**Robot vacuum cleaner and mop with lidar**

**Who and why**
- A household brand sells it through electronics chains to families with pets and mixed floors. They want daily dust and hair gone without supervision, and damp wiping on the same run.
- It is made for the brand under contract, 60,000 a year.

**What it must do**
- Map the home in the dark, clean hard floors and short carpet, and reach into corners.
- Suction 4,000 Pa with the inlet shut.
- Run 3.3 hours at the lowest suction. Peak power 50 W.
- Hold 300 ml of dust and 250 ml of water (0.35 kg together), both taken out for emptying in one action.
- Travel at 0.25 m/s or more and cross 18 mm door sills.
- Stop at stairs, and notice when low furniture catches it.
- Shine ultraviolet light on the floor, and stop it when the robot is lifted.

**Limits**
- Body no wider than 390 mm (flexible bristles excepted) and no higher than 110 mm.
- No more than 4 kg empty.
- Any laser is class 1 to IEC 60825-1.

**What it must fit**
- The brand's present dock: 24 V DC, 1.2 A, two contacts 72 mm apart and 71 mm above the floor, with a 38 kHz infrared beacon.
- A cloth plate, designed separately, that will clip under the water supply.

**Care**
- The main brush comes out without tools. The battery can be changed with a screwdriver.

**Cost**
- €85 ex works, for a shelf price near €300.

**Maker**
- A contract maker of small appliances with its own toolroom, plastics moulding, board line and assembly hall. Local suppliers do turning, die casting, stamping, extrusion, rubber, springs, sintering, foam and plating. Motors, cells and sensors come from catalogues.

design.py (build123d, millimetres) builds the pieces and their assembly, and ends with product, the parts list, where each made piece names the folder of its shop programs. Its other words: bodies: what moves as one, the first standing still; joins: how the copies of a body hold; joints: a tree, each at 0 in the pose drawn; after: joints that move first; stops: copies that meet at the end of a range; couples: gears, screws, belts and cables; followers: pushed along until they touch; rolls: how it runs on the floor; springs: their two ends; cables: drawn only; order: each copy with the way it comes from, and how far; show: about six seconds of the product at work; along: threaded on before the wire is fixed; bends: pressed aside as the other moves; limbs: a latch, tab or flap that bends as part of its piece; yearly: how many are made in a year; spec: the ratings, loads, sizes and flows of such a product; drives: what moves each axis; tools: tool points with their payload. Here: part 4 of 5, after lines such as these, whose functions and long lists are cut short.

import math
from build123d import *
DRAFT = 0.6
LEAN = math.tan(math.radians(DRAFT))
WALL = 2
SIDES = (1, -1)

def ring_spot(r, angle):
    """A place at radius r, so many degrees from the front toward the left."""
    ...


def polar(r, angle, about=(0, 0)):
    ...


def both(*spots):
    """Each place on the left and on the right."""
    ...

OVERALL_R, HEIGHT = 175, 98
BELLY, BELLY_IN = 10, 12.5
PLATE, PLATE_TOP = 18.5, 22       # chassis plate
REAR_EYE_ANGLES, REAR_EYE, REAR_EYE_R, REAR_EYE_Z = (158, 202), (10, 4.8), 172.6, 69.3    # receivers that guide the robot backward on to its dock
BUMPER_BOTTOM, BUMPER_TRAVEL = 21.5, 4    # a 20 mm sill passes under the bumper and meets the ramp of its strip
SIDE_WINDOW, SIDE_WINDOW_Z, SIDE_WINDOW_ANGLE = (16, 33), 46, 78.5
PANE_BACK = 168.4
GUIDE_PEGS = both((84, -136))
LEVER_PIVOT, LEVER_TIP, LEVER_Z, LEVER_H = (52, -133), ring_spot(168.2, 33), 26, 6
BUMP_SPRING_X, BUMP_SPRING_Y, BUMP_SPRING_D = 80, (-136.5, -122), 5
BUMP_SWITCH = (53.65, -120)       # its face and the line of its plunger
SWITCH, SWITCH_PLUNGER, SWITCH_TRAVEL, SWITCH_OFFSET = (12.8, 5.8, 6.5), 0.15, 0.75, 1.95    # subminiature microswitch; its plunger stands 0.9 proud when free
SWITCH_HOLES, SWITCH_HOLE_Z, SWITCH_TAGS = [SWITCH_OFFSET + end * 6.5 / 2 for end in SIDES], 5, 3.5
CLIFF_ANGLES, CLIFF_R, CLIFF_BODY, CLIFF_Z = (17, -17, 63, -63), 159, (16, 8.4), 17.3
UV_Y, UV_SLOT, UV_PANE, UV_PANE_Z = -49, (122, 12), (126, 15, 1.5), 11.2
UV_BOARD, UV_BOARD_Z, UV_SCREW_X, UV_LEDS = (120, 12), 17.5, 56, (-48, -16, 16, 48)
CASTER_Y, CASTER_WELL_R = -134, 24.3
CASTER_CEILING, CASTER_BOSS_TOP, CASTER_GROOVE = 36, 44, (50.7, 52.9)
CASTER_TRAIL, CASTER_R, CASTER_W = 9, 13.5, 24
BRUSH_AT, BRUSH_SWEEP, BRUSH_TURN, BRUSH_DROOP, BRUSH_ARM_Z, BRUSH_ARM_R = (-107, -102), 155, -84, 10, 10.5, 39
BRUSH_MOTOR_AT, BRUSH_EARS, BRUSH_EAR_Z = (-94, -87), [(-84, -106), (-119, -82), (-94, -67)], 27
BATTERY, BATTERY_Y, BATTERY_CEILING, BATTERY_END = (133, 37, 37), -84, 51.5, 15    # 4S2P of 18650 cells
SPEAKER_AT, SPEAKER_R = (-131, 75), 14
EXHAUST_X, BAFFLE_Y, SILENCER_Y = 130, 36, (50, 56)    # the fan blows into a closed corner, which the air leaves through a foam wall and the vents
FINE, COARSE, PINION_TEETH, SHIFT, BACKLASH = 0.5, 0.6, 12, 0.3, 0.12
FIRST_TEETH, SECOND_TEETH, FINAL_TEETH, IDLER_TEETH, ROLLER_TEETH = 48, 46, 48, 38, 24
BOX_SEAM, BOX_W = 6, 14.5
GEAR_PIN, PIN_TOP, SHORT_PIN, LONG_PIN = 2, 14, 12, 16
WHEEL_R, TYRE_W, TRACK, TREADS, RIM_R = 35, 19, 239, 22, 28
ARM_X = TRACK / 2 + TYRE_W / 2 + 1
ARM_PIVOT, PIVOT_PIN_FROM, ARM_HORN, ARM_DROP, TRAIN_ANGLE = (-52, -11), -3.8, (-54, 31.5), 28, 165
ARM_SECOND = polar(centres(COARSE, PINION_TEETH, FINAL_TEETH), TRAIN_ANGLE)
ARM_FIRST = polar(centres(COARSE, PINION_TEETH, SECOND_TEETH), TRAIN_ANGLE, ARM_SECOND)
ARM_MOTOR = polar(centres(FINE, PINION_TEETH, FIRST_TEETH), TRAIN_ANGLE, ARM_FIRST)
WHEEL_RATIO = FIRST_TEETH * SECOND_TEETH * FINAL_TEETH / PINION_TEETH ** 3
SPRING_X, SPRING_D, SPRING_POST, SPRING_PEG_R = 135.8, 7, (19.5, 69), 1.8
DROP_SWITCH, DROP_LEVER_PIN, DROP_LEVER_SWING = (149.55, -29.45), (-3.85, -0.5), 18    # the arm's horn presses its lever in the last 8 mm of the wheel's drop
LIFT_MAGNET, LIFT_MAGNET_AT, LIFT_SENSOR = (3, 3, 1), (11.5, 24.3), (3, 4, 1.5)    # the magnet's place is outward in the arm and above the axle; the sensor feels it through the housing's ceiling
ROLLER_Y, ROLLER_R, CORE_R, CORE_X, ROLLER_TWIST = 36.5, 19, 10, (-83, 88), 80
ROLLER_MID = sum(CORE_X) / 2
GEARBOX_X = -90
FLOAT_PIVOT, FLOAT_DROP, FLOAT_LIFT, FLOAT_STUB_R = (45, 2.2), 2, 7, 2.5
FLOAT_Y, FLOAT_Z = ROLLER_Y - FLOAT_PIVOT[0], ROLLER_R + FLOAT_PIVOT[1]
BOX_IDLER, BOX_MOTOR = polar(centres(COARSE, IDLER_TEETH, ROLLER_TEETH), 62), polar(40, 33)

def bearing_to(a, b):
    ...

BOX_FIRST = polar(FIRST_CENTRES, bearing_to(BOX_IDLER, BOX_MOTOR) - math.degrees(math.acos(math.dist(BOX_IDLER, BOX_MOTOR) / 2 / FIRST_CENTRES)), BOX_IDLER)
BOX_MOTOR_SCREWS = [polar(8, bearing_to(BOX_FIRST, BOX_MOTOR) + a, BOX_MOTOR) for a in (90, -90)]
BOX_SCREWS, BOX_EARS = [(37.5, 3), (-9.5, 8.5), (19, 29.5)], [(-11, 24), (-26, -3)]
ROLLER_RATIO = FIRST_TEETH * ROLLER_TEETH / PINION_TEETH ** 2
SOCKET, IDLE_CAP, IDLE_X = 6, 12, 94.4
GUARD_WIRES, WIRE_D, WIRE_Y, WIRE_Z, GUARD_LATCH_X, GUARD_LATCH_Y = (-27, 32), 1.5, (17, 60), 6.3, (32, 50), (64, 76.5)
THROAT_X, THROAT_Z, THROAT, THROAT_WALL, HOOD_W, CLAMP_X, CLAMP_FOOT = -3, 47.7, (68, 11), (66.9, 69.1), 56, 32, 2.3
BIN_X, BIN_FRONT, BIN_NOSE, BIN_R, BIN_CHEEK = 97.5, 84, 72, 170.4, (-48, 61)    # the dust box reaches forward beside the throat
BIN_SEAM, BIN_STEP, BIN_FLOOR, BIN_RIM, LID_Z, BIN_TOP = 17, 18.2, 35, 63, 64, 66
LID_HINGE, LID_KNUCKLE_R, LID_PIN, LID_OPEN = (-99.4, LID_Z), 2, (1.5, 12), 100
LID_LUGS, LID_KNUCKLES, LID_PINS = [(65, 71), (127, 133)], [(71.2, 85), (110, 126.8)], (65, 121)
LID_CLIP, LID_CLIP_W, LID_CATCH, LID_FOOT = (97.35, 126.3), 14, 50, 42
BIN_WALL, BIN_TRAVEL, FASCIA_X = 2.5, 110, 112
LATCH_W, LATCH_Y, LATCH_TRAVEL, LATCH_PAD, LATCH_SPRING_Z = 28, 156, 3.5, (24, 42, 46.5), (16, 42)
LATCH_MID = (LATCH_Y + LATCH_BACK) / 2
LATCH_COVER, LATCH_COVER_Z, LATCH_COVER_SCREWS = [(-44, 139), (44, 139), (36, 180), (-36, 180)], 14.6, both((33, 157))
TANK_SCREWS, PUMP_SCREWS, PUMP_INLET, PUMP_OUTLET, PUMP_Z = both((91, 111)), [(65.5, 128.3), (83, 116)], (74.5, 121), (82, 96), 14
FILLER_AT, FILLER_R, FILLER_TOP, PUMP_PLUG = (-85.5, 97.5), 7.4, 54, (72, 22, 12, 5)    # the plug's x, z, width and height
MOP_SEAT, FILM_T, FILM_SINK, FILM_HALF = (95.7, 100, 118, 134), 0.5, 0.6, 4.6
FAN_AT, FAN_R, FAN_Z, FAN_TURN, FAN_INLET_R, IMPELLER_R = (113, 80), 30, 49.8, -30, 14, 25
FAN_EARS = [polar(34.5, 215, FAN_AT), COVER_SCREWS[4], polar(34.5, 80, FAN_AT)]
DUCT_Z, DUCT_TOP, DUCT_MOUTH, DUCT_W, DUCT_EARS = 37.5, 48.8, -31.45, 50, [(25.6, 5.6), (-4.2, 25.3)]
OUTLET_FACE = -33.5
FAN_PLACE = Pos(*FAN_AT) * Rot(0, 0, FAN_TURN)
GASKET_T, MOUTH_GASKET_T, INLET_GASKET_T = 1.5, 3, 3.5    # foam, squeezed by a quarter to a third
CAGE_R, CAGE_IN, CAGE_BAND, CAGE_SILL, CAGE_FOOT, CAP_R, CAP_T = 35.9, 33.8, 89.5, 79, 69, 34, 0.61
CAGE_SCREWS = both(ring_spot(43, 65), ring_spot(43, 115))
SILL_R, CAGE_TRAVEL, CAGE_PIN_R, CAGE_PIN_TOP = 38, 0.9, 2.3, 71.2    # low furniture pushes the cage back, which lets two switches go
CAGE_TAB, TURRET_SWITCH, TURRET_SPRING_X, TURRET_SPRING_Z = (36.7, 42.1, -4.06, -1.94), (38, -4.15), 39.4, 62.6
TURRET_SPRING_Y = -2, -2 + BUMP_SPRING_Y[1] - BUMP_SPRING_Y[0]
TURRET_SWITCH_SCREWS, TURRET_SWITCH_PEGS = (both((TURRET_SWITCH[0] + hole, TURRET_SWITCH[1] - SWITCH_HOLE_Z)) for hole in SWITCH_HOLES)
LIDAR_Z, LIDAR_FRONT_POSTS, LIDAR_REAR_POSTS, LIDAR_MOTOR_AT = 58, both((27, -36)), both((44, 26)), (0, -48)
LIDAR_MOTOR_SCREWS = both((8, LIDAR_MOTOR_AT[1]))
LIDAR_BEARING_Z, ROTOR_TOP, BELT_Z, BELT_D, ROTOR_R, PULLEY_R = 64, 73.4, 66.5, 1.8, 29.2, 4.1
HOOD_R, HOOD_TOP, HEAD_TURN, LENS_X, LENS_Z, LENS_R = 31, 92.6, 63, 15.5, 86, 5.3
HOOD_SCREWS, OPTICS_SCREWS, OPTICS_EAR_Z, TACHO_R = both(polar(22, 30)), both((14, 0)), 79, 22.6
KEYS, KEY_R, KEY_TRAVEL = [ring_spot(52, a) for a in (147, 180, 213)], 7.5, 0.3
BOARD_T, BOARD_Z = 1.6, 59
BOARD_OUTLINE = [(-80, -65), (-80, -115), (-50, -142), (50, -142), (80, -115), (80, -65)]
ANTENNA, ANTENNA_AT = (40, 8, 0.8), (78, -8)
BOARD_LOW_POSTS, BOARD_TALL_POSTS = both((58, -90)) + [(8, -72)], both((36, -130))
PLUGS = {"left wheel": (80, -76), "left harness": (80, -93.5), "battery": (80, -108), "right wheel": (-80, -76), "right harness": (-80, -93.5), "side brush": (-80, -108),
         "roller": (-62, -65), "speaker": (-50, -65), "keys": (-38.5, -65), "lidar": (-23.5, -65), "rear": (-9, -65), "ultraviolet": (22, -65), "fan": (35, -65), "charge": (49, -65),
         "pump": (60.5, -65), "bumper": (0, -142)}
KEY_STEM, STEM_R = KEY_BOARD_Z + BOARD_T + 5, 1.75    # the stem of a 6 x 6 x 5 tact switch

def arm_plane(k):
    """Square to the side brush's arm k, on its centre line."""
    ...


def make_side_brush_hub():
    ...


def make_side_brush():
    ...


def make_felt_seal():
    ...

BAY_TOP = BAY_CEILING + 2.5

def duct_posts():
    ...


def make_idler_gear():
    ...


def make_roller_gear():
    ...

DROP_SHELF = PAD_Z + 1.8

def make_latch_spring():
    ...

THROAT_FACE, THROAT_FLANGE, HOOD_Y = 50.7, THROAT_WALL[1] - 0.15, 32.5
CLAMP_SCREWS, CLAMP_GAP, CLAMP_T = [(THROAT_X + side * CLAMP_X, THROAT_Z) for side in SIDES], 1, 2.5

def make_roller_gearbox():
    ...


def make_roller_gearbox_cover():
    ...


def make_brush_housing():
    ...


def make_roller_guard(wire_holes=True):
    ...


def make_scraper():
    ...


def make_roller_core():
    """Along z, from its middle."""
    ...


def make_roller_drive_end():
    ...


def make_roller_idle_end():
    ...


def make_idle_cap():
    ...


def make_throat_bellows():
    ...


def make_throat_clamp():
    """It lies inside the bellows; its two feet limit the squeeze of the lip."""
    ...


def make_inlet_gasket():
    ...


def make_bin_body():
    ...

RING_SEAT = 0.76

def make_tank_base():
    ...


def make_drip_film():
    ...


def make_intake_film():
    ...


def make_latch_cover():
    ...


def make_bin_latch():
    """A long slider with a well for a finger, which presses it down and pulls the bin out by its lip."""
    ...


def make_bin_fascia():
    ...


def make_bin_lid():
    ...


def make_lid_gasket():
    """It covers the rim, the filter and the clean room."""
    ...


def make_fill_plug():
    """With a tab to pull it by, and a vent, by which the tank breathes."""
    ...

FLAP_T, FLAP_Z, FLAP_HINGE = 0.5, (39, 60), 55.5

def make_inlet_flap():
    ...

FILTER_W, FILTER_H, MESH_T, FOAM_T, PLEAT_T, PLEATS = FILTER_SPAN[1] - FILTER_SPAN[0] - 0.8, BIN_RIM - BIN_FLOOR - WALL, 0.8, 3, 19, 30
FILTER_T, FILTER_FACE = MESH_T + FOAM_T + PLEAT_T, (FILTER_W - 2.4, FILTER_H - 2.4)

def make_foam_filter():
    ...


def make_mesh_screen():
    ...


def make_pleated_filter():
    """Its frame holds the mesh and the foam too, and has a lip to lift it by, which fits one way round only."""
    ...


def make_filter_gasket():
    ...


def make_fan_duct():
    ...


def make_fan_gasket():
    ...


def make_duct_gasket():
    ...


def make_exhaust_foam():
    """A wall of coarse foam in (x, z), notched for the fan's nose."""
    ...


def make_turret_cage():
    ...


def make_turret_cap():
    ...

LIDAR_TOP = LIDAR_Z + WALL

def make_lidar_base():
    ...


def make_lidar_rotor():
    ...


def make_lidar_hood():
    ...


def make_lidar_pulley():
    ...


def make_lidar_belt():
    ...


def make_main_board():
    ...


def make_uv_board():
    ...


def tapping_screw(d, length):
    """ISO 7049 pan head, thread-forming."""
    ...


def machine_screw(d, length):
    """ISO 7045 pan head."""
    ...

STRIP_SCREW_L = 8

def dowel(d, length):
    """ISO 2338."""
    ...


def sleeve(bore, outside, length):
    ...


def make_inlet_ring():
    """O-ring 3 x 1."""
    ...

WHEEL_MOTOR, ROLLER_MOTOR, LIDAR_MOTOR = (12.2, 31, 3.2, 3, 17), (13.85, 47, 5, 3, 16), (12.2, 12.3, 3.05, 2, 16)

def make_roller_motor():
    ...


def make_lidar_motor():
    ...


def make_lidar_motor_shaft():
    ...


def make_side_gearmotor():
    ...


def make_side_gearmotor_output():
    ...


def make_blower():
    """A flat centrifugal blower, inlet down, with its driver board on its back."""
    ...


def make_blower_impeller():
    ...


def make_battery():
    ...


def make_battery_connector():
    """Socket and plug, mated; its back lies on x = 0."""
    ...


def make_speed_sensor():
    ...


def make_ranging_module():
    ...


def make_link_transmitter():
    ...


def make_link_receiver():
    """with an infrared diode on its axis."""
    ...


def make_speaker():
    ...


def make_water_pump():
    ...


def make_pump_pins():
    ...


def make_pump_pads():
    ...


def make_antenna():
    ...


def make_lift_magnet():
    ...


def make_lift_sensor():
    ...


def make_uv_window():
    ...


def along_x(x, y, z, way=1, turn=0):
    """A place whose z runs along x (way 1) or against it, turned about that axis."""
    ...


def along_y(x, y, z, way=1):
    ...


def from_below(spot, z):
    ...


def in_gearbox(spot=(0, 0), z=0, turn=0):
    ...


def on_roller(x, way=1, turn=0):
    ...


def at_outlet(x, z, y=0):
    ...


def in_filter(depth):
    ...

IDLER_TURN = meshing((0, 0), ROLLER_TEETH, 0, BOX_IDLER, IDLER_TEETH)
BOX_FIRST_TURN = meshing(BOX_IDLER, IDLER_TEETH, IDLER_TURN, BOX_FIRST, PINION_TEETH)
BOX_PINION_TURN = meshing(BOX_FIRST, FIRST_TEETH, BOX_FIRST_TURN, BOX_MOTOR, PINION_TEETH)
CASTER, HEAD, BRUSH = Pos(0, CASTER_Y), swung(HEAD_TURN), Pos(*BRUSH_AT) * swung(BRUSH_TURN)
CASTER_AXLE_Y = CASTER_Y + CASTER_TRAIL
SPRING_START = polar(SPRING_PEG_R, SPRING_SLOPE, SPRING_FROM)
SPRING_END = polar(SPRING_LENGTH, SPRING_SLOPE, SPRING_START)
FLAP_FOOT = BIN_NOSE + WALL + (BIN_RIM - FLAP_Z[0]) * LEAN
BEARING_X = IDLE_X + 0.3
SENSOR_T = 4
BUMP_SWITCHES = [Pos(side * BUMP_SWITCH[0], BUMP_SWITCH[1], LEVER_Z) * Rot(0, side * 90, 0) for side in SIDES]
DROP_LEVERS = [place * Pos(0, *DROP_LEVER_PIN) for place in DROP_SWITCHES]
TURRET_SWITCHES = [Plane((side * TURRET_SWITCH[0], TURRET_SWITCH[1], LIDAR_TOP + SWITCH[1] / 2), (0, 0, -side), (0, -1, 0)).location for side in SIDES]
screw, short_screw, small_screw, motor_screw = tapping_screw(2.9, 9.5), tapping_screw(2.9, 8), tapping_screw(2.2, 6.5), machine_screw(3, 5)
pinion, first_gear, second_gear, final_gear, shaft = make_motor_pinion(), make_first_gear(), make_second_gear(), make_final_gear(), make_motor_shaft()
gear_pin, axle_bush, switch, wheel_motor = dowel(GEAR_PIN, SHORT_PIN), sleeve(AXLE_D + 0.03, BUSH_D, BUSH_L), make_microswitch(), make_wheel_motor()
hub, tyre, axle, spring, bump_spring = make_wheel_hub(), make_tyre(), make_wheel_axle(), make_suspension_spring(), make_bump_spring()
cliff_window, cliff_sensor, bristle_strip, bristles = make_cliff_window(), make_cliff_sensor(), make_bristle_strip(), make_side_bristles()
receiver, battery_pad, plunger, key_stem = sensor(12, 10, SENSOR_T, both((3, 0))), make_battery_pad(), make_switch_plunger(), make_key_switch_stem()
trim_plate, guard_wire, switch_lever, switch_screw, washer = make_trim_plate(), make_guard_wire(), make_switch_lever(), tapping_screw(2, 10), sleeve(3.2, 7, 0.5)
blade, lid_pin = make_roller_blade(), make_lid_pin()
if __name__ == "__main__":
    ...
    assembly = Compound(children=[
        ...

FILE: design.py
        *[Pos(side * (ARM_X + LIFT_MAGNET_AT[0]), 0, WHEEL_R + LIFT_MAGNET_AT[1]) * make_lift_magnet() for side in SIDES],  # Lift magnet
        *[Pos(side * (ARM_X + LIFT_MAGNET_AT[0]), 0, DROP_SHELF) * make_lift_sensor() for side in SIDES],  # Lift sensor
        Location() * make_side_gearmotor(),  # Side gearmotor-1
        BRUSH * make_side_gearmotor_output(),  # Side gearmotor output-1
        *[Pos(*spot, BRUSH_EAR_Z + WALL) * screw for spot in BRUSH_EARS],  # Gearmotor screw
        Pos(*BRUSH_AT, PLATE - 2) * make_felt_seal(),  # Felt seal-1
        BRUSH * make_side_brush_hub(),  # Side brush hub-1
        BRUSH * make_side_brush(),  # Side brush-1
        *[BRUSH * arm_plane(k).location * bristles for k in range(3)],  # Side bristles
        from_below(BRUSH_AT, 7.6) * machine_screw(3, 8),  # Brush screw-1
        Location() * make_brush_housing(),  # Brush housing-1
        in_gearbox() * make_roller_gearbox(),  # Roller gearbox-1
        in_gearbox() * make_roller_gearbox_cover(),  # Roller gearbox cover-1
        *[in_gearbox(spot, BOX_SEAM + 1.6) * small_screw for spot in BOX_SCREWS],  # Gearbox screw
        *[in_gearbox(spot, WALL) * screw for spot in BOX_EARS],  # Gearbox mounting screw
        in_gearbox(BOX_MOTOR, turn=bearing_to(BOX_FIRST, BOX_MOTOR) + 90) * make_roller_motor(),  # Roller motor-1
        in_gearbox(BOX_MOTOR, turn=BOX_PINION_TURN) * shaft,  # Roller motor shaft-1
        *[in_gearbox(spot, WALL) * motor_screw for spot in BOX_MOTOR_SCREWS],  # Motor screw
        in_gearbox(BOX_MOTOR, turn=BOX_PINION_TURN) * pinion,  # Motor pinion-3
        in_gearbox(BOX_FIRST, turn=BOX_FIRST_TURN) * first_gear,  # First gear-3
        in_gearbox(BOX_IDLER, turn=IDLER_TURN) * make_idler_gear(),  # Idler gear-1
        in_gearbox() * make_roller_gear(),  # Roller gear-1
        in_gearbox(z=WALL) * sleeve(10, 13, 6),  # Roller bush-1
        *[in_gearbox(spot, PIN_TOP - SHORT_PIN) * gear_pin for spot in (BOX_FIRST, BOX_IDLER)],  # Gear pin
        on_roller(ROLLER_MID, turn=66) * make_roller_core(),  # Roller core-1
        *[on_roller(ROLLER_MID, turn=90 * k - 20) * bristle_strip for k in range(4)],  # Bristle strip
        *[on_roller(ROLLER_MID, turn=90 * k + 25) * blade for k in range(4)],  # Roller blade
        on_roller(CORE_X[0], -1) * make_roller_drive_end(),  # Roller drive end-1
        on_roller(CORE_X[1]) * make_roller_idle_end(),  # Roller idle end-1
        on_roller(BEARING_X - 9) * dowel(3, 12),  # Roller pin-1
        on_roller(BEARING_X) * sleeve(3, 4.3, 3),  # Roller bearing inner ring-1
        on_roller(BEARING_X) * sleeve(4.4, 7, 3),  # Roller bearing outer ring-1
        on_roller(IDLE_X) * make_idle_cap(),  # Idle cap-1
        Location() * make_roller_guard(),  # Roller guard-1
        *[along_y(x, WIRE_Y[0], WIRE_Z) * guard_wire for x in GUARD_WIRES],  # Guard wire
        Location() * make_scraper(),  # Scraper-1
        Pos(THROAT_X, 0, THROAT_Z) * Rot(-90, 0, 0) * make_throat_bellows(),  # Throat bellows-1
        Pos(THROAT_X, 0, THROAT_Z) * Rot(-90, 0, 0) * make_throat_clamp(),  # Throat clamp-1
        *[along_y(x, THROAT_FACE + CLAMP_GAP + CLAMP_T, z) * tapping_screw(2.2, 9.5) for x, z in CLAMP_SCREWS],  # Clamp screw
        Location() * make_bin_body(),  # Bin body-1
        Location() * make_tank_base(),  # Tank base-1
        *[from_below(spot, BIN_STEP - WALL) * small_screw for spot in TANK_SCREWS],  # Tank screw
        Pos(0, 0, BELLY + FILM_SINK - FILM_T) * make_drip_film(),  # Drip film-1
        Pos(0, 0, BELLY + FILM_SINK - FILM_T) * make_intake_film(),  # Intake film-1
        Pos(*PUMP_INLET, PUMP_Z - RING_SEAT / 2) * make_inlet_ring(),  # Pump inlet ring-1
        Location() * make_water_pump(),  # Water pump-1
        *[from_below(spot, BELLY + 2.1) * small_screw for spot in PUMP_SCREWS],  # Pump screw
        along_y(PUMP_PLUG[0], BIN_FRONT + 0.25, PUMP_PLUG[1]) * Rot(0, 0, 180) * make_pump_pads(),  # Pump contact pads-1
        along_y(PUMP_PLUG[0], BIN_FRONT - 2.95, PUMP_PLUG[1]) * make_pump_pins(),  # Pump contact pins-1
        Location() * make_bin_fascia(),  # Bin fascia-1
        Location() * make_bin_latch(),  # Bin latch-1
        Pos(0, LATCH_MID, LATCH_SPRING_Z[0]) * make_latch_spring(),  # Latch spring-1
        Location() * make_latch_cover(),  # Latch cover-1
        *[from_below(spot, LATCH_COVER_Z - 1.6) * small_screw for spot in LATCH_COVER_SCREWS],  # Latch cover screw
        Location() * make_bin_lid(),  # Bin lid-1
        Pos(0, 0, LID_Z - GASKET_T) * make_lid_gasket(),  # Lid gasket-1
        *[along_y(LID_HINGE[0], y, LID_Z, way) * lid_pin for y, way in zip((LID_LUGS[0][0], LID_LUGS[1][1]), SIDES)],  # Lid pin
        Pos(*FILLER_AT, FILLER_TOP) * make_fill_plug(),  # Fill plug-1
        Pos(THROAT_X, BIN_NOSE + (THROAT_Z - BIN_FLOOR - WALL) * LEAN, THROAT_Z) * Rot(90 - DRAFT, 0, 0) * make_inlet_gasket(),  # Inlet gasket-1
        Pos(THROAT_X, FLAP_FOOT + FLAP_T, FLAP_Z[0]) * Rot(90 + DRAFT, 0, 0) * make_inlet_flap(),  # Inlet flap-1
        in_filter(0) * make_mesh_screen(),  # Mesh screen-1
        in_filter(MESH_T) * make_foam_filter(),  # Foam filter-1
        in_filter(0) * make_pleated_filter(),  # Pleated filter-1
        in_filter(FILTER_T) * make_filter_gasket(),  # Filter gasket-1
        FAN_PLACE * make_fan_duct(),  # Fan duct-1
        *[Pos(*spot, DUCT_Z + WALL) * screw for spot in duct_posts()],  # Duct screw
        at_outlet(DUCT_MOUTH - OUTLET_FACE - MOUTH_GASKET_T, (DUCT_Z + DUCT_TOP) / 2) * make_duct_gasket(),  # Duct gasket-1
        Pos(*FAN_AT, DUCT_TOP) * make_fan_gasket(),  # Fan gasket-1
        Location() * make_blower(),  # Blower-1
        Pos(*FAN_AT, FAN_Z) * make_blower_impeller(),  # Blower impeller-1
        *[Pos(*spot, FAN_Z + WALL) * screw for spot in FAN_EARS],  # Fan screw
        along_y(0, SILENCER_Y[1], 0, -1) * make_exhaust_foam(),  # Exhaust foam-1
        Location() * make_lidar_base(),  # Lidar base-1
        *[Pos(*spot, LIDAR_TOP) * screw for spot in LIDAR_FRONT_POSTS + LIDAR_REAR_POSTS],  # Lidar screw
        Pos(0, 0, LIDAR_BEARING_Z) * sleeve(20, 23.8, 7),  # Lidar bearing inner ring-1
        Pos(0, 0, LIDAR_BEARING_Z) * sleeve(23.9, 32, 7),  # Lidar bearing outer ring-1
        Pos(*LIDAR_MOTOR_AT, LIDAR_Z) * make_lidar_motor(),  # Lidar motor-1
        Pos(*LIDAR_MOTOR_AT, LIDAR_Z) * make_lidar_motor_shaft(),  # Lidar motor shaft-1
        *[Pos(*spot, LIDAR_TOP) * machine_screw(2, 5) for spot in LIDAR_MOTOR_SCREWS],  # Lidar motor screw
        Pos(*LIDAR_MOTOR_AT, BELT_Z) * make_lidar_pulley(),  # Lidar pulley-1
        Pos(0, 0, BELT_Z) * make_lidar_belt(),  # Lidar belt-1
        Pos(0, TACHO_R, LIDAR_Z) * make_speed_sensor(),  # Lidar speed sensor-1
        Location() * make_link_transmitter(),  # Link transmitter-1
        Location() * make_link_receiver(),  # Link receiver-1
        HEAD * make_lidar_rotor(),  # Lidar rotor-1
        HEAD * make_ranging_module(),  # Lidar ranging module-1
        *[HEAD * Pos(*spot, OPTICS_EAR_Z + 1.6) * small_screw for spot in OPTICS_SCREWS],  # Optics screw
        HEAD * make_lidar_hood(),  # Lidar hood-1
        *[HEAD * Pos(*spot, HOOD_TOP) * small_screw for spot in HOOD_SCREWS],  # Hood screw
        Location() * make_turret_cage(),  # Turret cage-1
        *[Pos(*spot, CAGE_PIN_TOP) * washer for spot in CAGE_SCREWS],  # Cage washer
        *[Pos(*spot, CAGE_PIN_TOP + 0.5) * small_screw for spot in CAGE_SCREWS],  # Cage screw
        *[along_y(side * TURRET_SPRING_X, TURRET_SPRING_Y[0], TURRET_SPRING_Z) * bump_spring for side in SIDES],  # Bump spring
        *[place * switch for place in TURRET_SWITCHES],  # Turret switch
        *[place * plunger for place in TURRET_SWITCHES],  # Turret switch plunger
        *[Pos(*spot, LIDAR_TOP + SWITCH[1]) * switch_screw for spot in TURRET_SWITCH_SCREWS],  # Turret switch screw
        Pos(0, 0, HEIGHT - CAP_T) * make_turret_cap(),  # Turret cap-1
        Pos(0, 0, BOARD_Z) * make_main_board(),  # Main board-1
        *[Pos(*spot, BOARD_Z + BOARD_T) * short_screw for spot in BOARD_LOW_POSTS + BOARD_TALL_POSTS],  # Board screw
        Pos(*ANTENNA_AT, BAY_TOP) * make_antenna(),  # Antenna-1
        from_below((0, UV_Y), UV_BOARD_Z) * make_uv_board(),  # UV board-1
        *[from_below(spot, UV_BOARD_Z - BOARD_T) * small_screw for spot in both((UV_SCREW_X, UV_Y))],  # UV board screw
        Pos(0, UV_Y, UV_PANE_Z) * make_uv_window(),  # UV window-1
        Pos(0, BATTERY_Y, BELLY_IN) * make_battery(),  # Battery-1
        *[Pos(side * 35, BATTERY_Y, BELLY_IN + BATTERY[2]) * battery_pad for side in SIDES],  # Battery pad
        along_x(-BATTERY[0] / 2, BATTERY_Y, BELLY_IN + BATTERY[2] / 2, -1) * battery_pad,  # Battery pad-3
        Pos(BATTERY[0] / 2 + BATTERY_END, BATTERY_Y, PLATE) * Rot(0, -DRAFT, 0) * make_battery_connector(),  # Battery connector-1
        Pos(*SPEAKER_AT, PLATE_TOP) * make_speaker(),  # Speaker-1
    ])


# ---------------------------------------------------------------- product
WHITE, BLACK, GREY, SMOKED, NATURAL, INFRARED = "#f4f4f2 plastic", "#18181a plastic", "#77787b plastic", "#3a3a3f plastic", "#ece8dc plastic", "#0a0a0c plastic"
X, Y, Z = [1, 0, 0], [0, 1, 0], [0, 0, 1]
ABOVE, BELOW, LEFT, RIGHT, FRONT, REAR = Z, [0, 0, -1], X, [-1, 0, 0], [0, -1, 0], Y


def made(material, finish, *names, **more):
    return {name: {"folder": name.lower().replace(" ", "_"), "material": material, "finish": finish, **more} for name in names}


def bought(what, *names, **more):
    return {name: {"bought": what, **more} for name in names}


def copies(name, *numbers):
    """Name-1 to Name-n for one number, else the numbers given."""
    return [f"{name}-{n}" for n in (range(1, numbers[0] + 1) if len(numbers) == 1 else numbers)]


def tapped(motor):
    d, pitch = motor[3:]
    return [{"male": False, "d": d, "pitch": {2: 0.4, 3: 0.5}[d], "from": [x, 0, 0], "to": [x, 0, -3.5]} for x, _ in both((pitch / 2, 0))]


def put(what, way=None, travel=0, **more):
    return {"put": [what] if isinstance(what, str) else what, **({"from": list(way), "travel": travel} if way else {}), **more}


def group(name, *steps):
    return {"group": name, "steps": list(steps)}


def hinge(name, on, at, axis, **more):
    return {"name": name, "type": "hinge", "on": on, "moves": name, "at": list(at), "axis": axis, **more}


def slide(name, on, at, axis, travel, **more):
    return {"name": name, "type": "slide", "on": on, "moves": name, "at": list(at), "axis": axis, "range": [0, travel], **more}


def gears(follows, drive, driver_teeth, follower_teeth, follower, driver):
    return {"follows": follows, "drive": drive, "ratio": -driver_teeth / follower_teeth, "between": [follower, driver]}


def box_spot(spot):
    return GEARBOX_X, ROLLER_Y - spot[0], ROLLER_R + spot[1]


def outward(angle):
    return [*ring_spot(1, angle), 0]


class Wheel:
    """One wheel module's share of the product."""

    def __init__(self, side):
        n, hand = (1, "Left") if side > 0 else (2, "Right")
        low, out, inward = hand.lower(), [side, 0, 0], [-side, 0, 0]
        case, cover, housing, lever = (f"{hand} {name}-1" for name in ("arm case", "arm cover", "wheel housing", "bump lever"))
        motor, shaft, pinion, first, second, final, axle, hub, tyre, pivot, spring, switch = (f"{name}-{n}" for name in (
            "Wheel motor", "Wheel motor shaft", "Motor pinion", "First gear", "Second gear", "Final gear", "Wheel axle", "Wheel hub", "Tyre", "Pivot pin", "Suspension spring", "Drop switch"))
        pins = [f"Gear pin-{n}", f"Long gear pin-{n}"]
        bushes, motor_screws = (copies(name, 2 * n - 1, 2 * n) for name in ("Axle bush", "Motor screw"))
        screws, housing_screws = (copies(name, 3 * n - 2, 3 * n - 1, 3 * n) for name in ("Arm screw", "Housing screw"))
        arm, wheel, rotor, gear_1, gear_2, drop, bump = (f"{low} {name}" for name in ("arm", "wheel", "wheel rotor", "first gear", "second gear", "drop switch", "bump switch"))
        drop_lever, bump_plunger = f"Drop switch lever-{n}", f"Bump switch plunger-{n}"
        lift_magnet, lift_sensor = f"Lift magnet-{n}", f"Lift sensor-{n}"

        def at(spot):
            return side * ARM_X, spot[0], WHEEL_R + spot[1]

        self.bodies = {arm: [case, cover, lift_magnet, motor, *pins, *bushes, *motor_screws, *screws], wheel: [hub, tyre, axle, final], rotor: [shaft, pinion], gear_1: [first], gear_2: [second],
                       drop: [drop_lever], bump: [bump_plunger]}
        self.joins = [[tyre, hub, "overmould"], [axle, hub, "press"], [final, axle, "press"], [pinion, shaft, "press"], [pivot, "Chassis-1", "press"],
                      [lift_magnet, cover, "glue"], [lift_sensor, housing, "glue"],
                      *([part, case, "press"] for part in pins + bushes)]
        self.joints = [hinge(arm, "chassis", at(ARM_PIVOT), RIGHT, range=[0, ARM_DROP], lifted=True), hinge(wheel, arm, at((0, 0)), X),
                       hinge(gear_2, arm, at(ARM_SECOND), X), hinge(gear_1, arm, at(ARM_FIRST), X), hinge(rotor, arm, at(ARM_MOTOR), X),
                       hinge(drop, "chassis", DROP_LEVERS[n - 1].position, [0, 0, -side], range=[0, DROP_LEVER_SWING]),
                       slide(bump, "chassis", BUMP_SWITCHES[n - 1].position, inward, SWITCH_TRAVEL)]
        self.followers = [{"joint": f"{low} bump lever", "between": [lever, "Bumper-1"], "toward": -1}, {"joint": bump, "between": [bump_plunger, lever], "toward": 1},
                          {"joint": drop, "between": [drop_lever, cover], "toward": -1}]
        self.stops = [{"joint": arm, "at": 0, "between": [cover, housing]}, {"joint": arm, "at": ARM_DROP, "between": [case, housing]}]
        self.couples = [gears(gear_2, wheel, FINAL_TEETH, PINION_TEETH, second, final), gears(gear_1, gear_2, SECOND_TEETH, PINION_TEETH, first, second),
                        gears(rotor, gear_1, FIRST_TEETH, PINION_TEETH, pinion, first)]
        self.spring = {"copy": spring, "from": [arm, [side * SPRING_X, *SPRING_START]], "to": ["chassis", [side * SPRING_X, *SPRING_END]]}
        # 3.3 mN m lasting and 10 at peak from the motor, through three stages of 90% each
        self.drive = {"joint": wheel, "by": [motor, shaft], "rated": 0.15, "peak": 0.45, "speed": round(5000 * 6 / WHEEL_RATIO), "brake": False}
        self.order = [group(wheel, put(hub), put(tyre, out, 25), put(axle, inward, 32)),    # the tyre is moulded on its hub
                      group(arm, put(case), put(bushes[0], inward, 6), put(bushes[1], out, 18), put([motor, shaft], inward, 14), put(motor_screws, out, 18), put(pinion, out, 12),
                            put(pins, out, 17), put("@" + wheel, inward, 22), put(final, out, 14), put(first, out, 12), put(second, out, 14), put(cover, out, 12), put(screws, out, 15), put(lift_magnet, out, 8)),
                      put("@" + arm, ABOVE, 65), put(pivot, out, 45),
                      group(f"{low} wheel housing", put(housing), put([switch, drop_lever], ABOVE, 12), put(f"Drop switch screw-{n}", ABOVE, 14), put(lift_sensor, ABOVE, 8)),
                      put(f"@{low} wheel housing", ABOVE, 50), put(housing_screws, ABOVE, 50), put(spring, ABOVE, 12),
                      put([f"Bump switch-{n}", bump_plunger], ABOVE, 10), put(f"Switch screw-{n}", ABOVE, 14),
                      group(f"{low} bump lever", put(lever), put(f"Bump spring-{n}", REAR, 6)), put(f"@{low} bump lever", ABOVE, 12)]


WHEELS = [Wheel(side) for side in SIDES]


def run(*points):
    """The body, place and direction at each point, which is (x, y, z) on the chassis or (body, x, y, z)."""
    bodies = [p[0] if isinstance(p[0], str) else "chassis" for p in points]
    spots = [Vector(p[-3:]) for p in points]
    legs = [(b - a).normalized() for a, b in zip(spots, spots[1:])]
    bends = [(a + b).normalized() for a, b in zip(legs, legs[1:])]
    return list(zip(bodies, spots, [(2 * legs[0] - bends[0]).normalized(), *bends, (2 * legs[-1] - bends[-1]).normalized()]))


def cable(d, finish, stations):
    return {"d": d, "finish": finish, "through": [[body, [round(v, 1) for v in spot], [round(v, 2) for v in way]] for body, spot, way in stations]}


def leads(d, colour, *points):
    """A live core, or a bundle of them, and the black return beside it."""
    live, back, beside = [], [], None
    for body, spot, way in run(*points):
        beside = (way.cross(Vector(Z)) if beside is None else beside - way * beside.dot(way)).normalized()
        live.append((body, spot + beside * (d / 2 + 0.05), way))
        back.append((body, spot - beside * (d / 2 + 0.05), way))
    return [cable(d, colour + " plastic", live), cable(d, "black plastic", back)]


def plug_way(name):
    x, y = PLUGS[name]
    return (1 if x > 0 else -1, 0) if abs(x) == BOARD_OUTLINE[-1][0] else (0, 1 if y == BOARD_OUTLINE[0][1] else -1)


def plug(name, depth=2):
    """Where a lead leaves its plug on the main board, and a place a little further out."""
    (x, y), out = PLUGS[name], plug_way(name)
    return (x - depth * out[0], y - depth * out[1], BOARD_Z + 4), (x + 4 * out[0], y + 4 * out[1], BOARD_Z + 4)

def side_cables(s):
    hand = "left" if s > 0 else "right"
    front_cliff, side_cliff = ([(*ring_spot(r, s * a), z) for r, z in ((CLIFF_R - 4, 37), (CLIFF_R - 1, 32), (CLIFF_R, PLATE + 9))] for a in CLIFF_ANGLES[::2])
    harness, wheel = plug(hand + " harness"), plug(hand + " wheel")
    return [*leads(1.8, "red", *wheel, (s * 93, -73, 62), (s * 93, -64, 61), (s * 82, -60, 57), (s * 80, -51, 50), (hand + " arm", s * (ARM_X - 38), ARM_MOTOR[0], WHEEL_R + ARM_MOTOR[1])),
            *leads(1, "green", *wheel, (s * 97, -70, 66), (s * 99, -35, 67), (s * 99, 18, 66), (s * 112, 33, 65), (s * 135, 31, 66), (s * 146, 20, 66),
                   (s * 147, 0, 65), (s * (DROP_SWITCH[0] - SWITCH_OFFSET), DROP_SWITCH[1] + SWITCH[2] + SWITCH_TAGS, DROP_SHELF + SWITCH[1] / 2)),
            *leads(1, "green", (s * (DROP_SWITCH[0] - SWITCH_OFFSET), DROP_SWITCH[1] + SWITCH[2] + SWITCH_TAGS, DROP_SHELF + SWITCH[1] / 2), (s * 145, -12, 64.6),
                   (s * (ARM_X + LIFT_MAGNET_AT[0]), -LIFT_SENSOR[1] / 2, DROP_SHELF + LIFT_SENSOR[2] / 2)),    # the lift sensor's cores branch off the drop switch's bundle
            *leads(1.2, "yellow", *harness, (s * 110, -88, 61), (s * 130, -76, 50), *side_cliff),
            *leads(1.2, "yellow", *harness, (s * 93, -101, 62), (s * 84, -110, 57), (s * 72, -130, 50), (s * 54, -143, 44), *front_cliff),
            *leads(1, "blue", *harness, (s * 92, -100, 61), (s * 84, -109, 50), (s * 76, -113, 36), (s * 69, -115, 30), (s * (BUMP_SWITCH[0] + SWITCH[2] + SWITCH_TAGS), BUMP_SWITCH[1] + SWITCH_OFFSET, LEVER_Z)),
            *leads(1.2, "blue", *(("bumper", *ring_spot(r, s * a), z) for r, a, z in (
                (165, 2, 64), *((167.5, a, 63) for a in range(9, 70, 10)), (166.5, 74, 56), (163, 76, 50), (PANE_BACK - SENSOR_T, SIDE_WINDOW_ANGLE, SIDE_WINDOW_Z)))),    # taped inside the bumper
            *leads(1, "blue", *plug("rear"), *(((30, -62, 70), (52, -40, 69)) if s > 0 else ((-34, -58, 70), (-56, -40, 69))), (s * 63, 0, 68), (s * 66, 60, 69.5), (s * 68, 140, 69.5),
                   (*ring_spot(REAR_EYE_R - SENSOR_T, s * REAR_EYE_ANGLES[0]), REAR_EYE_Z))]


BRUSHED_370 = "brushed DC motor 370, 12 V 5000 rpm 2 W, with suppression capacitors and magnetic encoder"
BRUSHED_395 = "brushed DC motor 395, 14.4 V 10000 rpm 10 W, with suppression capacitors"
BRUSHED_300 = "brushed DC motor 300, 5 V 2000 rpm 0.3 W, with suppression capacitor"
GEARMOTOR = "geared DC motor, brushed with suppression capacitor, 14.4 V 1.5 W, 45:1, 180 rpm"
BLOWER = "brushless fan motor with centrifugal blower, 14.4 V 32 W, 20000 rpm at full flow, 28500 rpm and 4000 Pa with the inlet shut, with constant-power driver board and speed signal"
MICROSWITCH = "subminiature microswitch 12.8 x 5.8, 30 V 0.1 A"
LEVER_SWITCH = "subminiature microswitch 12.8 x 5.8 with hinge lever, 30 V 0.1 A"
TACT_SWITCH = "tact switch 6 x 6 x 5, 24 V 50 mA"
LINK = "contactless rotary link 12.5 mm: inductive power 5 V 1 W and infrared data, with its driver"
TO_FAN, FROM_FAN, FILMS = [*polar(1, FAN_TURN), 0], [*polar(-1, FAN_TURN), 0], ["Drip film-1", "Intake film-1"]
LID_CLIP_BEND = 4.5

product = {
    "name": "Robot vacuum cleaner and mop with lidar",
    "yearly": 60000,
    # Its accessories (the mop plate and cloth that go on the tank, the dock, its adapter and the remote) are left off
    "pieces": {
        **made("ABS", WHITE, "Chassis", "Bottom cover", "Upper shell", "Centre panel", "Bumper strip", "Left arm case", "Left arm cover", "Right arm case",
               "Right arm cover", "Wheel hub", "Left wheel housing", "Right wheel housing", "Roller guard", "Roller gearbox", "Roller gearbox cover", "Side brush hub"),
        **made("PC-ABS", WHITE, "Bumper", "Turret cage"),
        **made("PC", WHITE, "Top plate", "Key"),
        **made("PC", INFRARED, "Front window", "Side window", "Cliff window"),
        **made("ABS", GREY, "Brush housing", "Throat clamp", "Roller core", "Roller drive end", "Roller idle end", "Idle cap"),
        **made("PC", SMOKED, "Bin body", "Tank base", "Bin lid", "Latch cover"),
        **made("PC", BLACK, "Bin fascia"),
        **made("ABS", BLACK, "Fan duct"),
        **made("PC-ABS", BLACK, "Lidar base", "Lidar rotor"),
        **made("PC-ABS", "#a9afb5 plastic", "Lidar hood"),
        **made("acetal (POM)", NATURAL, "First gear", "Final gear", "Roller gear", "Lidar pulley", "Left bump lever", "Right bump lever"),
        **made("acetal (POM)", GREY, "Caster swivel", "Bin latch"),
        **made("PA6", NATURAL, "Motor pinion", "Second gear", "Idler gear"),
        **made("PA6", BLACK, "Caster roller"),
        **made("TPE", "black rubber", "Tyre"),
        **made("TPE", WHITE, "Side brush"),
        **made("rubber EPDM", "dark grey rubber", "Scraper", "Inlet flap"),
        **made("silicone", "grey rubber", "Throat bellows", "Fill plug"),
        **made("foam", "black foam", "Foam filter", "Fan gasket", "Duct gasket", "Inlet gasket", "Lid gasket", "Filter gasket", "Exhaust foam", "Battery pad"),
        **made("felt", "grey felt", "Felt seal"),
        **made("PC", SMOKED, "Drip film", "Intake film"),
        **made("aluminium 5052-H32", "aluminium", "Turret cap"),
        **made("brass C260", "nickel", "Charging contact"),
        **made("cold-heading steel C10C", "nickel", "Wheel axle", "Caster stem"),
        **made("spring steel", "steel", "Suspension spring"),
        **made("stainless steel 304", "stainless steel", "Bump spring", "Latch spring", "Guard wire"),
        **made("galvanised steel DX51D", "zinc steel", "Trim plate"),
        **made("FR4", "green", "Main board", "Key board", "UV board"),
        **bought("TAPPING 2.9x9.5", "Shell screw", "Cover screw", "Housing screw", "Gearmotor screw", "Gearbox mounting screw", "Duct screw", "Fan screw", "Lidar screw"),
        **bought("TAPPING 2.9x22", "Trim screw"),
        **bought("TAPPING 2.9x8", "Board screw", "Lever screw"),
        **bought("TAPPING 2.2x6.5", "Key board screw", "Arm screw", "Gearbox screw", "Tank screw", "Pump screw", "Latch cover screw", "Optics screw", "Hood screw", "Cage screw", "UV board screw"),
        **bought("TAPPING 2.2x9.5", "Clamp screw"),
        **bought("TAPPING 2.2x5", "Contact screw"),
        **bought("countersunk thread-forming screw ST2.2 x 8, cross recess", "Strip screw", material="steel", finish="zinc steel", grams=0.2,
                 threads=[{"male": True, "d": 2.2, "pitch": -0.8, "from": [0, 0, -1], "to": [0, 0, -STRIP_SCREW_L]}]),
        **bought("pan head thread-forming screw 2 x 10, cross recess", "Switch screw", "Drop switch screw", "Turret switch screw", material="steel", finish="zinc steel", grams=0.3,
                 threads=[{"male": True, "d": 2, "pitch": -0.7, "from": [0, 0, 0], "to": [0, 0, -10]}]),
        # These three are ordered with a locking patch on the thread
        **bought("ISO7045 M3x5", "Motor screw"),
        **bought("ISO7045 M3x8", "Brush screw"),
        **bought("ISO7045 M2x5", "Lidar motor screw"),
        **bought("ISO7089 M3", "Lever washer", "Cage washer"),
        **bought("ORING 3x1", "Pump inlet ring"),
        **bought("knurled hinge pin 1.5 x 12, straight knurl 4 long at one end", "Lid pin", material="stainless steel 304", finish="steel", grams=0.17),
        **bought("ISO2338 2x12", "Gear pin"),
        **bought("ISO2338 2x16", "Long gear pin"),
        **bought("ISO2338 4x24", "Pivot pin"),
        **bought("ISO2338 3x40", "Caster pin"),
        **bought("ISO2338 3x12", "Roller pin"),
        **bought("BEARING 683", "Roller bearing inner ring", "Roller bearing outer ring"),
        **bought("BEARING 6804", "Lidar bearing inner ring", "Lidar bearing outer ring"),
        **bought("oil-impregnated sintered bronze bush 6 x 9 x 4", "Axle bush", material="bronze", finish="bronze", grams=0.9),
        **bought("oil-impregnated sintered bronze bush 10 x 13 x 6", "Roller bush", material="bronze", finish="bronze", grams=2.1),
        **bought(BRUSHED_370, "Wheel motor", material="steel", finish="zinc steel", grams=61, threads=tapped(WHEEL_MOTOR)),
        **bought(BRUSHED_370, "Wheel motor shaft", material="steel", finish="steel", grams=0.4),
        **bought(BRUSHED_395, "Roller motor", material="steel", finish="zinc steel", grams=110, threads=tapped(ROLLER_MOTOR)),
        **bought(BRUSHED_395, "Roller motor shaft", material="steel", finish="steel", grams=0.4),
        **bought(BRUSHED_300, "Lidar motor", material="steel", finish="zinc steel", grams=22, threads=tapped(LIDAR_MOTOR)),
        **bought(BRUSHED_300, "Lidar motor shaft", material="steel", finish="steel", grams=0.4),
        **bought(GEARMOTOR, "Side gearmotor", material="ABS", finish=GREY, grams=75),
        **bought(GEARMOTOR, "Side gearmotor output", material="acetal (POM)", finish=NATURAL, grams=4,
                 threads=[{"male": False, "d": 3, "pitch": 0.5, "from": [0, 0, 9.7], "to": [0, 0, 18]}]),
        **bought(BLOWER, "Blower", material="PBT-GF30", finish=BLACK, grams=135),
        **bought(BLOWER, "Blower impeller", material="PBT-GF30", finish=NATURAL, grams=25),
        **bought(LINK, "Link transmitter", material="ABS", finish=BLACK, grams=4),
        **bought(LINK, "Link receiver", material="ABS", finish=BLACK, grams=1),
        **bought("round belt 1.8 mm x 212, nitrile 60 Shore A", "Lidar belt", material="rubber", finish="black rubber", grams=0.7),
        **bought("laser triangulation ranging module, class 1, 5 V 0.6 W", "Lidar ranging module", material="PC", finish=INFRARED, grams=22),
        **bought("slotted optical speed sensor 3.3 V", "Lidar speed sensor", material="PC", finish=BLACK, grams=0.4),
        **bought("lithium-ion battery pack 14.4 V 5 Ah 72 Wh, 4S2P 18650, with protection board and thermistor", "Battery", material="PVC", finish="#1f6fd0 plastic", grams=400),
        **bought("keyed wire-to-wire connector, 3 poles, 7 A", "Battery connector", material="PA6", finish=NATURAL, grams=2),
        **bought(MICROSWITCH, "Bump switch", "Turret switch", material="PBT-GF30", finish=BLACK, grams=0.6),
        **bought(MICROSWITCH, "Bump switch plunger", "Turret switch plunger", material="acetal (POM)", finish="#c0281e plastic", grams=0.02),
        **bought(LEVER_SWITCH, "Drop switch", material="PBT-GF30", finish=BLACK, grams=0.6),
        **bought(LEVER_SWITCH, "Drop switch lever", material="stainless steel 304", finish="stainless steel", grams=0.12),
        **bought("neodymium block magnet 3 x 3 x 1, 1.2 T, magnetised through its thickness, nickel plated", "Lift magnet", material="steel", finish="nickel", grams=0.07),
        **bought("linear Hall sensor 3.3 V, 4 x 3 x 1.5", "Lift sensor", material="PC", finish=BLACK, grams=0.1),
        **bought(TACT_SWITCH, "Key switch", material="PA6", finish=BLACK, grams=0.25),
        **bought(TACT_SWITCH, "Key switch stem", material="PA6", finish=BLACK, grams=0.04),
        **bought("infrared reflective cliff sensor 3.3 V, with a light barrier between its eyes", "Cliff sensor", material="PC", finish=BLACK, grams=2),
        **bought("infrared dock beacon receiver 38 kHz 3.3 V", "Dock receiver", material="PC", finish=BLACK, grams=1.5),
        **bought("infrared dock beacon receiver 38 kHz 3.3 V, narrow beam", "Rear receiver", material="PC", finish=INFRARED, grams=0.5),
        **bought("time-of-flight wall sensor module 3.3 V", "Wall sensor", material="PC", finish=BLACK, grams=1.5),
        **bought("adhesive Wi-Fi antenna 2.4 GHz, 40 x 8, with coaxial lead", "Antenna", material="FR4", finish=BLACK, grams=0.8),
        **bought("speaker 28 mm, 8 ohm 1 W", "Speaker", material="ABS", finish=BLACK, grams=8),
        **bought("micro diaphragm water pump 5 V 1 W", "Water pump", material="ABS", finish=NATURAL, grams=18),
        **bought("spring pin connector, 2 poles, 2 A", "Pump contact pins", material="PA6", finish=BLACK, grams=0.6),
        **bought("target pad connector, 2 poles, 2 A", "Pump contact pads", material="PA6", finish=BLACK, grams=0.6),
        **bought("quartz glass window 126 x 15 x 1.5", "UV window", material="glass", finish="clear", grams=6.2),
        **bought("nylon bristle strip, chevron, 28 tufts", "Bristle strip", material="PA6", finish=BLACK, grams=3),
        **bought("rubber blade strip 1.1 x 7.5, cut to 170", "Roller blade", material="rubber", finish="#8a8c90 rubber", grams=1.6),
        **bought("nylon bristle bundle 3 x 48", "Side bristles", material="PA6", finish="#d5d9df plastic", grams=0.3),
        **bought("nylon mesh filter screen 68 x 24", "Mesh screen", material="PA6", finish=GREY, grams=0.5),
        **bought("pleated filter EPA E11 in a moulded frame, 71 x 26 x 23, 0.026 m2", "Pleated filter", material="ABS", finish=WHITE, grams=8),
    },
    "bodies": {
        "chassis": ["Chassis-1"],
        **WHEELS[0].bodies, **WHEELS[1].bodies,
        "caster": ["Caster swivel-1", "Caster pin-1"],
        "caster roller": ["Caster roller-1"],
        "bumper": ["Bumper-1", "Bumper strip-1", *copies("Strip screw", 8), "Front window-1", *copies("Side window", 2), *copies("Dock receiver", 2), "Wall sensor-1"],
        "left bump lever": ["Left bump lever-1"],
        "right bump lever": ["Right bump lever-1"],
        "side brush": ["Side brush hub-1", "Side brush-1", *copies("Side bristles", 3), "Brush screw-1", "Side gearmotor output-1"],
        "roller float": ["Brush housing-1", "Roller gearbox-1", "Roller gearbox cover-1", *copies("Gearbox screw", 3), *copies("Gearbox mounting screw", 2), "Roller motor-1",
                         *copies("Motor screw", 5, 6), *copies("Gear pin", 3, 4), "Roller bush-1", "Roller bearing outer ring-1", "Idle cap-1", "Roller guard-1", *copies("Guard wire", 2), "Scraper-1",
                         "Throat clamp-1", *copies("Clamp screw", 2)],
        "roller": ["Roller core-1", *copies("Bristle strip", 4), *copies("Roller blade", 4), "Roller drive end-1", "Roller idle end-1", "Roller pin-1", "Roller bearing inner ring-1", "Roller gear-1"],
        "roller idler": ["Idler gear-1"],
        "roller first gear": ["First gear-3"],
        "roller rotor": ["Roller motor shaft-1", "Motor pinion-3"],
        "fan": ["Blower impeller-1"],
        "lidar head": ["Lidar rotor-1", "Lidar hood-1", "Lidar ranging module-1", *copies("Optics screw", 2), *copies("Hood screw", 2), "Lidar bearing outer ring-1", "Link receiver-1"],
        "lidar pulley": ["Lidar pulley-1", "Lidar motor shaft-1"],
        "turret": ["Turret cage-1", "Turret cap-1"],
        **{f"turret switch {n}": [f"Turret switch plunger-{n}"] for n in (1, 2)},
        "bin": ["Bin body-1", "Tank base-1", *copies("Tank screw", 2), *FILMS, "Water pump-1", *copies("Pump screw", 2), "Pump contact pads-1", "Bin fascia-1", "Latch cover-1", "Latch spring-1",
                *copies("Latch cover screw", 2), *copies("Lid pin", 2), "Fill plug-1", "Inlet flap-1", "Mesh screen-1", "Foam filter-1", "Pleated filter-1",
                "Inlet gasket-1", "Filter gasket-1", "Pump inlet ring-1"],
        "bin lid": ["Bin lid-1", "Lid gasket-1"],
        "bin latch": ["Bin latch-1"],
        **{f"key {n}": [f"Key-{n}", f"Key switch stem-{n}"] for n in (1, 2, 3)},
    },
    "joins": [
        *WHEELS[0].joins, *WHEELS[1].joins,
        *([part, "Upper shell-1", "glue"] for part in ("Top plate-1", *copies("Rear receiver", 2))), ["Centre panel-1", "Upper shell-1", "snap"],
        *([switch, "Key board-1", "solder"] for switch in copies("Key switch", 3)),
        *([window, "Bumper-1", "glue"] for window in ("Front window-1", *copies("Side window", 2))),
        ["Dock receiver-1", "Front window-1", "glue"], ["Dock receiver-2", "Side window-1", "glue"], ["Wall sensor-1", "Side window-2", "glue"],
        *([part, "Chassis-1", "press"] for part in (*copies("Cliff window", 4), "Throat bellows-1")),
        *([part, "Chassis-1", "glue"] for part in ("Felt seal-1", "Battery connector-1", "Pump contact pins-1", "Speaker-1", "Exhaust foam-1", "Antenna-1")),
        *([f"Cliff sensor-{n}", f"Cliff window-{n}", "glue"] for n in range(1, 5)),
        ["Caster stem-1", "Chassis-1", "snap"], ["Caster pin-1", "Caster swivel-1", "press"],
        *(["Side brush-1", insert, "overmould"] for insert in ("Side brush hub-1", *copies("Side bristles", 3))),
        ["Motor pinion-3", "Roller motor shaft-1", "press"],
        *([part, "Roller gearbox-1", "press"] for part in ("Gear pin-3", "Gear pin-4", "Roller bush-1")),
        *([strip, "Roller core-1", "glue"] for strip in copies("Bristle strip", 4) + copies("Roller blade", 4)),
        *([end, "Roller core-1", "weld"] for end in ("Roller drive end-1", "Roller idle end-1")),
        ["Roller pin-1", "Roller idle end-1", "press"], ["Roller bearing inner ring-1", "Roller pin-1", "press"], ["Roller bearing outer ring-1", "Idle cap-1", "press"],
        ["Roller guard-1", "Brush housing-1", "snap"], ["Scraper-1", "Roller guard-1", "glue"], *(["Roller guard-1", wire, "overmould"] for wire in copies("Guard wire", 2)),
        ["Tank base-1", "Bin body-1", "weld"], ["Bin fascia-1", "Bin body-1", "weld"], *([film, "Tank base-1", "weld"] for film in FILMS), ["Pump contact pads-1", "Tank base-1", "glue"],
        *([pin, "Bin body-1", "press"] for pin in copies("Lid pin", 2)), ["Fill plug-1", "Bin body-1", "press"], ["Inlet flap-1", "Bin body-1", "glue"], ["Inlet gasket-1", "Bin body-1", "glue"],
        ["Lid gasket-1", "Bin lid-1", "glue"], ["Filter gasket-1", "Pleated filter-1", "glue"], *([layer, "Pleated filter-1", "press"] for layer in ("Mesh screen-1", "Foam filter-1")),
        ["Duct gasket-1", "Fan duct-1", "glue"], ["Fan gasket-1", "Fan duct-1", "glue"],
        *([part, "Lidar base-1", "glue"] for part in ("Lidar bearing inner ring-1", "Lidar speed sensor-1", "Link transmitter-1")),
        ["Lidar bearing outer ring-1", "Lidar rotor-1", "glue"], ["Link receiver-1", "Lidar rotor-1", "glue"], ["Lidar pulley-1", "Lidar motor shaft-1", "press"],
        ["Turret cap-1", "Turret cage-1", "glue"], ["UV window-1", "Bottom cover-1", "glue"],
        *([cushion, "Battery-1", "glue"] for cushion in copies("Battery pad", 3)),
    ],
    "joints": [
        *WHEELS[0].joints, *WHEELS[1].joints,
        hinge("caster", "chassis", (0, CASTER_Y, CASTER_CEILING), Z),
        hinge("caster roller", "caster", (0, CASTER_AXLE_Y, CASTER_R), X),
        slide("bumper", "chassis", (0, GUIDE_PEGS[0][1], PLATE), Y, BUMPER_TRAVEL),    # a knock off centre also swings it about one peg
        hinge("left bump lever", "chassis", (*LEVER_PIVOT, LEVER_Z), Z, range=[0, 7]),
        hinge("right bump lever", "chassis", (-LEVER_PIVOT[0], LEVER_PIVOT[1], LEVER_Z), BELOW, range=[0, 7]),
        hinge("side brush", "chassis", (*BRUSH_AT, PLATE), Z),
        hinge("roller float", "chassis", (0, FLOAT_Y, FLOAT_Z), X, range=[-FLOAT_DROP, FLOAT_LIFT], holds_by="load", lifted=True),    # the floor carries it by its bristles; it hangs lower when lifted
        hinge("roller", "roller float", (0, ROLLER_Y, ROLLER_R), X),
        hinge("roller idler", "roller float", box_spot(BOX_IDLER), X),
        hinge("roller first gear", "roller float", box_spot(BOX_FIRST), X),
        hinge("roller rotor", "roller float", box_spot(BOX_MOTOR), X),
        hinge("fan", "chassis", (*FAN_AT, FAN_Z), Z),
        hinge("lidar head", "chassis", (0, 0, LIDAR_BEARING_Z), Z),
        hinge("lidar pulley", "chassis", (*LIDAR_MOTOR_AT, LIDAR_Z), Z),
        slide("turret", "chassis", (0, 0, CAGE_FOOT), Y, CAGE_TRAVEL),
        *(slide(f"turret switch {n + 1}", "chassis", place.position, Y, SWITCH_TRAVEL) for n, place in enumerate(TURRET_SWITCHES)),
        slide("bin", "chassis", (0, BIN_FRONT, BIN_FLOOR), Y, BIN_TRAVEL, comes_out=True, after={"bin latch": LATCH_TRAVEL}, holds_by=["Bin latch-1", "Upper shell-1"]),
        slide("bin latch", "bin", (0, LATCH_MID, LATCH_PAD[1]), BELOW, LATCH_TRAVEL),
        hinge("bin lid", "bin", (LID_HINGE[0], FILLER_AT[1], LID_Z), FRONT, range=[0, LID_OPEN], after={"bin": BIN_TRAVEL, "lid clip": LID_CLIP_BEND}, holds_by=["Bin lid-1", "Bin body-1"]),
        *(slide(f"key {n + 1}", "chassis", (*spot, KEY_STEM), BELOW, KEY_TRAVEL) for n, spot in enumerate(KEYS)),
    ],
    "stops": [
        *WHEELS[0].stops, *WHEELS[1].stops,
        {"joint": "bumper", "at": 0, "between": ["Bumper strip-1", "Chassis-1"]},
        {"joint": "bumper", "at": BUMPER_TRAVEL, "between": ["Bumper strip-1", "Chassis-1"]},
        {"joint": "roller float", "at": -FLOAT_DROP, "between": ["Brush housing-1", "Bottom cover-1"]},
        {"joint": "roller float", "at": FLOAT_LIFT, "between": ["Brush housing-1", "Chassis-1"]},
        *({"joint": "turret", "at": at, "between": ["Turret cage-1", "Lidar base-1"]} for at in (0, CAGE_TRAVEL)),
        *({"joint": "bin latch", "at": at, "between": ["Bin latch-1", "Bin fascia-1"]} for at in (0, LATCH_TRAVEL)),
        {"joint": "bin", "at": 0, "between": ["Inlet gasket-1", "Throat bellows-1"]},    # its gaskets hold it against the latch
        {"joint": "bin lid", "at": 0, "between": ["Lid gasket-1", "Bin body-1"]},
        {"joint": "bin lid", "at": LID_OPEN, "between": ["Bin lid-1", "Bin body-1"]},
    ],
    "couples": [
        *WHEELS[0].couples, *WHEELS[1].couples,
        gears("roller idler", "roller", ROLLER_TEETH, IDLER_TEETH, "Idler gear-1", "Roller gear-1"),
        gears("roller first gear", "roller idler", IDLER_TEETH, PINION_TEETH, "First gear-3", "Idler gear-1"),
        gears("roller rotor", "roller first gear", FIRST_TEETH, PINION_TEETH, "Motor pinion-3", "First gear-3"),
        {"follows": "lidar pulley", "drive": "lidar head", "between": ["Lidar pulley-1", "Lidar rotor-1"], "belt": "Lidar belt-1"},
    ],
    "followers": [*WHEELS[0].followers, *WHEELS[1].followers,
                  *({"joint": f"turret switch {n}", "between": [f"Turret switch plunger-{n}", "Turret cage-1"], "toward": 1} for n in (1, 2))],
    "bends": [["Throat bellows-1", part] for part in ("Brush housing-1", "Throat clamp-1", *copies("Clamp screw", 2))],    # its clamped lip goes with the housing
    "limbs": [{"name": "inlet flap", "of": "Inlet flap-1", "box": [[-40, -1, -1], [40, FLAP_HINGE - FLAP_Z[0], 2]], "at": [THROAT_X, BIN_NOSE + WALL + FLAP_T, FLAP_HINGE], "axis": X, "range": [0, 60]},
              {"name": "lid clip", "of": "Bin lid-1", "box": [[LID_CLIP[0], LID_CLIP[1] - 8, LID_FOOT - 1], [LID_CLIP[0] + 6, LID_CLIP[1] + 8, LID_Z - 2]], "at": [LID_CLIP[0] + 2.1, LID_CLIP[1], LID_Z - 2],
               "axis": FRONT, "range": [0, LID_CLIP_BEND], "after": {"bin": BIN_TRAVEL}}],
    "springs": [
        WHEELS[0].spring, WHEELS[1].spring,
        *({"copy": f"Bump spring-{n}", "from": [f"{hand} bump lever", [side * BUMP_SPRING_X, BUMP_SPRING_Y[0], LEVER_Z]], "to": ["chassis", [side * BUMP_SPRING_X, BUMP_SPRING_Y[1], LEVER_Z]]}
          for n, hand, side in ((1, "left", 1), (2, "right", -1))),
        *({"copy": f"Bump spring-{n}", "from": ["turret", [side * TURRET_SPRING_X, TURRET_SPRING_Y[0], TURRET_SPRING_Z]], "to": ["chassis", [side * TURRET_SPRING_X, TURRET_SPRING_Y[1], TURRET_SPRING_Z]]}
          for n, side in ((3, 1), (4, -1))),
        {"copy": "Latch spring-1", "from": ["bin", [0, LATCH_MID, LATCH_SPRING_Z[0]]], "to": ["bin latch", [0, LATCH_MID, LATCH_SPRING_Z[1]]]},
    ],
    "rolls": {"along": FRONT, "wheels": [["left wheel", "Tyre-1"], ["right wheel", "Tyre-2"], ["caster roller", "Caster roller-1"]]},
    "drives": [
        WHEELS[0].drive, WHEELS[1].drive,
        {"joint": "roller", "by": ["Roller motor-1", "Roller motor shaft-1"], "rated": 0.05, "peak": 0.1, "speed": round(10000 * 6 / ROLLER_RATIO), "brake": False},
        {"joint": "side brush", "by": ["Side gearmotor-1", "Side gearmotor output-1"], "rated": 0.03, "peak": 0.08, "speed": 1080, "brake": False},
        {"joint": "lidar head", "by": ["Lidar motor-1", "Lidar motor shaft-1"], "rated": 0.003, "peak": 0.008, "speed": 1980, "brake": False},
        {"joint": "fan", "by": ["Blower-1", "Blower impeller-1"], "rated": 0.01, "peak": 0.015, "speed": 120000, "brake": False},
    ],
    "tools": [{"on": "Bin body-1", "at": [0, 120, BIN_FLOOR], "payload_kg": 0.35}],    # 250 ml of water and a full dust box
    # Rails: VBAT, 14.4 V from the pack through a 5 A fuse and a MOSFET main switch, 3.5 A at most; +5V, 1 A, from a step-down converter on VCHG; +3V3, 0.6 A, from a regulator on +5V;
    #   VDOCK, 24 V 1.2 A from the rear contacts through a 2 A fuse; VCHG, from VDOCK or VBAT by a diode each, to the charger and the converter.
    #   The middle key or the dock turns the main switch on, and the motion controller holds it.
    # Wheel motors: a DRV8870 bridge each on VBAT; their encoders, drop switches and lift sensors (on +3V3) go to the motion controller by the same plugs ("left wheel", "right wheel").
    # Roller motor, side gearmotor and ultraviolet strip: low-side MOSFETs on VBAT ("roller", "side brush", "ultraviolet"); both motors have a shunt that shows a stall.
    # Blower: VBAT, with PWM and speed lines to its own driver ("fan"). Pump: a low-side MOSFET on +5V, over the spring pins ("pump").
    # Lidar: its motor by a low-side MOSFET on +5V; speed sensor and turret switches to the motion controller; ranging module over the rotary link to the mapping module ("lidar").
    # Cliff sensors and bump switches: +3V3 and controller inputs ("left harness", "right harness"); the bumper's receivers and wall sensor ("bumper"); rear receivers ("rear");
    #   keys ("keys"); speaker from its amplifier ("speaker"). A drop switch, a cliff signal or a stall turns off the bridges and MOSFETs; the middle key, held, turns off all.
    #   A lift sensor under 5 mT, or out of its range, turns off the ultraviolet strip alone.
    # The leads of the keys, the contacts and the rear receivers are 150 mm longer than drawn, so that they are plugged in with the shell beside the chassis
    # Each lead is drawn as a live bundle and its return; the signal cores, the thermistor's wire and the plugs on the board go with them
    "cables": [
        *side_cables(1), *side_cables(-1),
        *leads(2, "red", *plug("battery", 8), (95, -102, 63), (93, -92, 62), (82, -92, 56), (77.5, -93, 44), (77.5, -94, 30)),
        *leads(2, "red", (77.5, -82, 26), (77, -76, 26), (73, -72, 26), (BATTERY[0] / 2, -71.5, 26)),
        *leads(1.3, "red", *plug("side brush"), (-95, -103, 65), (-100, -94, 63), (-100, -89, 54)),
        *leads(1.5, "red", *plug("roller"), (-57, -46, 59), (-43, -26, 55.5), (-33, -10, 50), (-33, 0, 44), ("roller float", GEARBOX_X + ROLLER_MOTOR[1] + 2.5, *box_spot(BOX_MOTOR)[1:])),
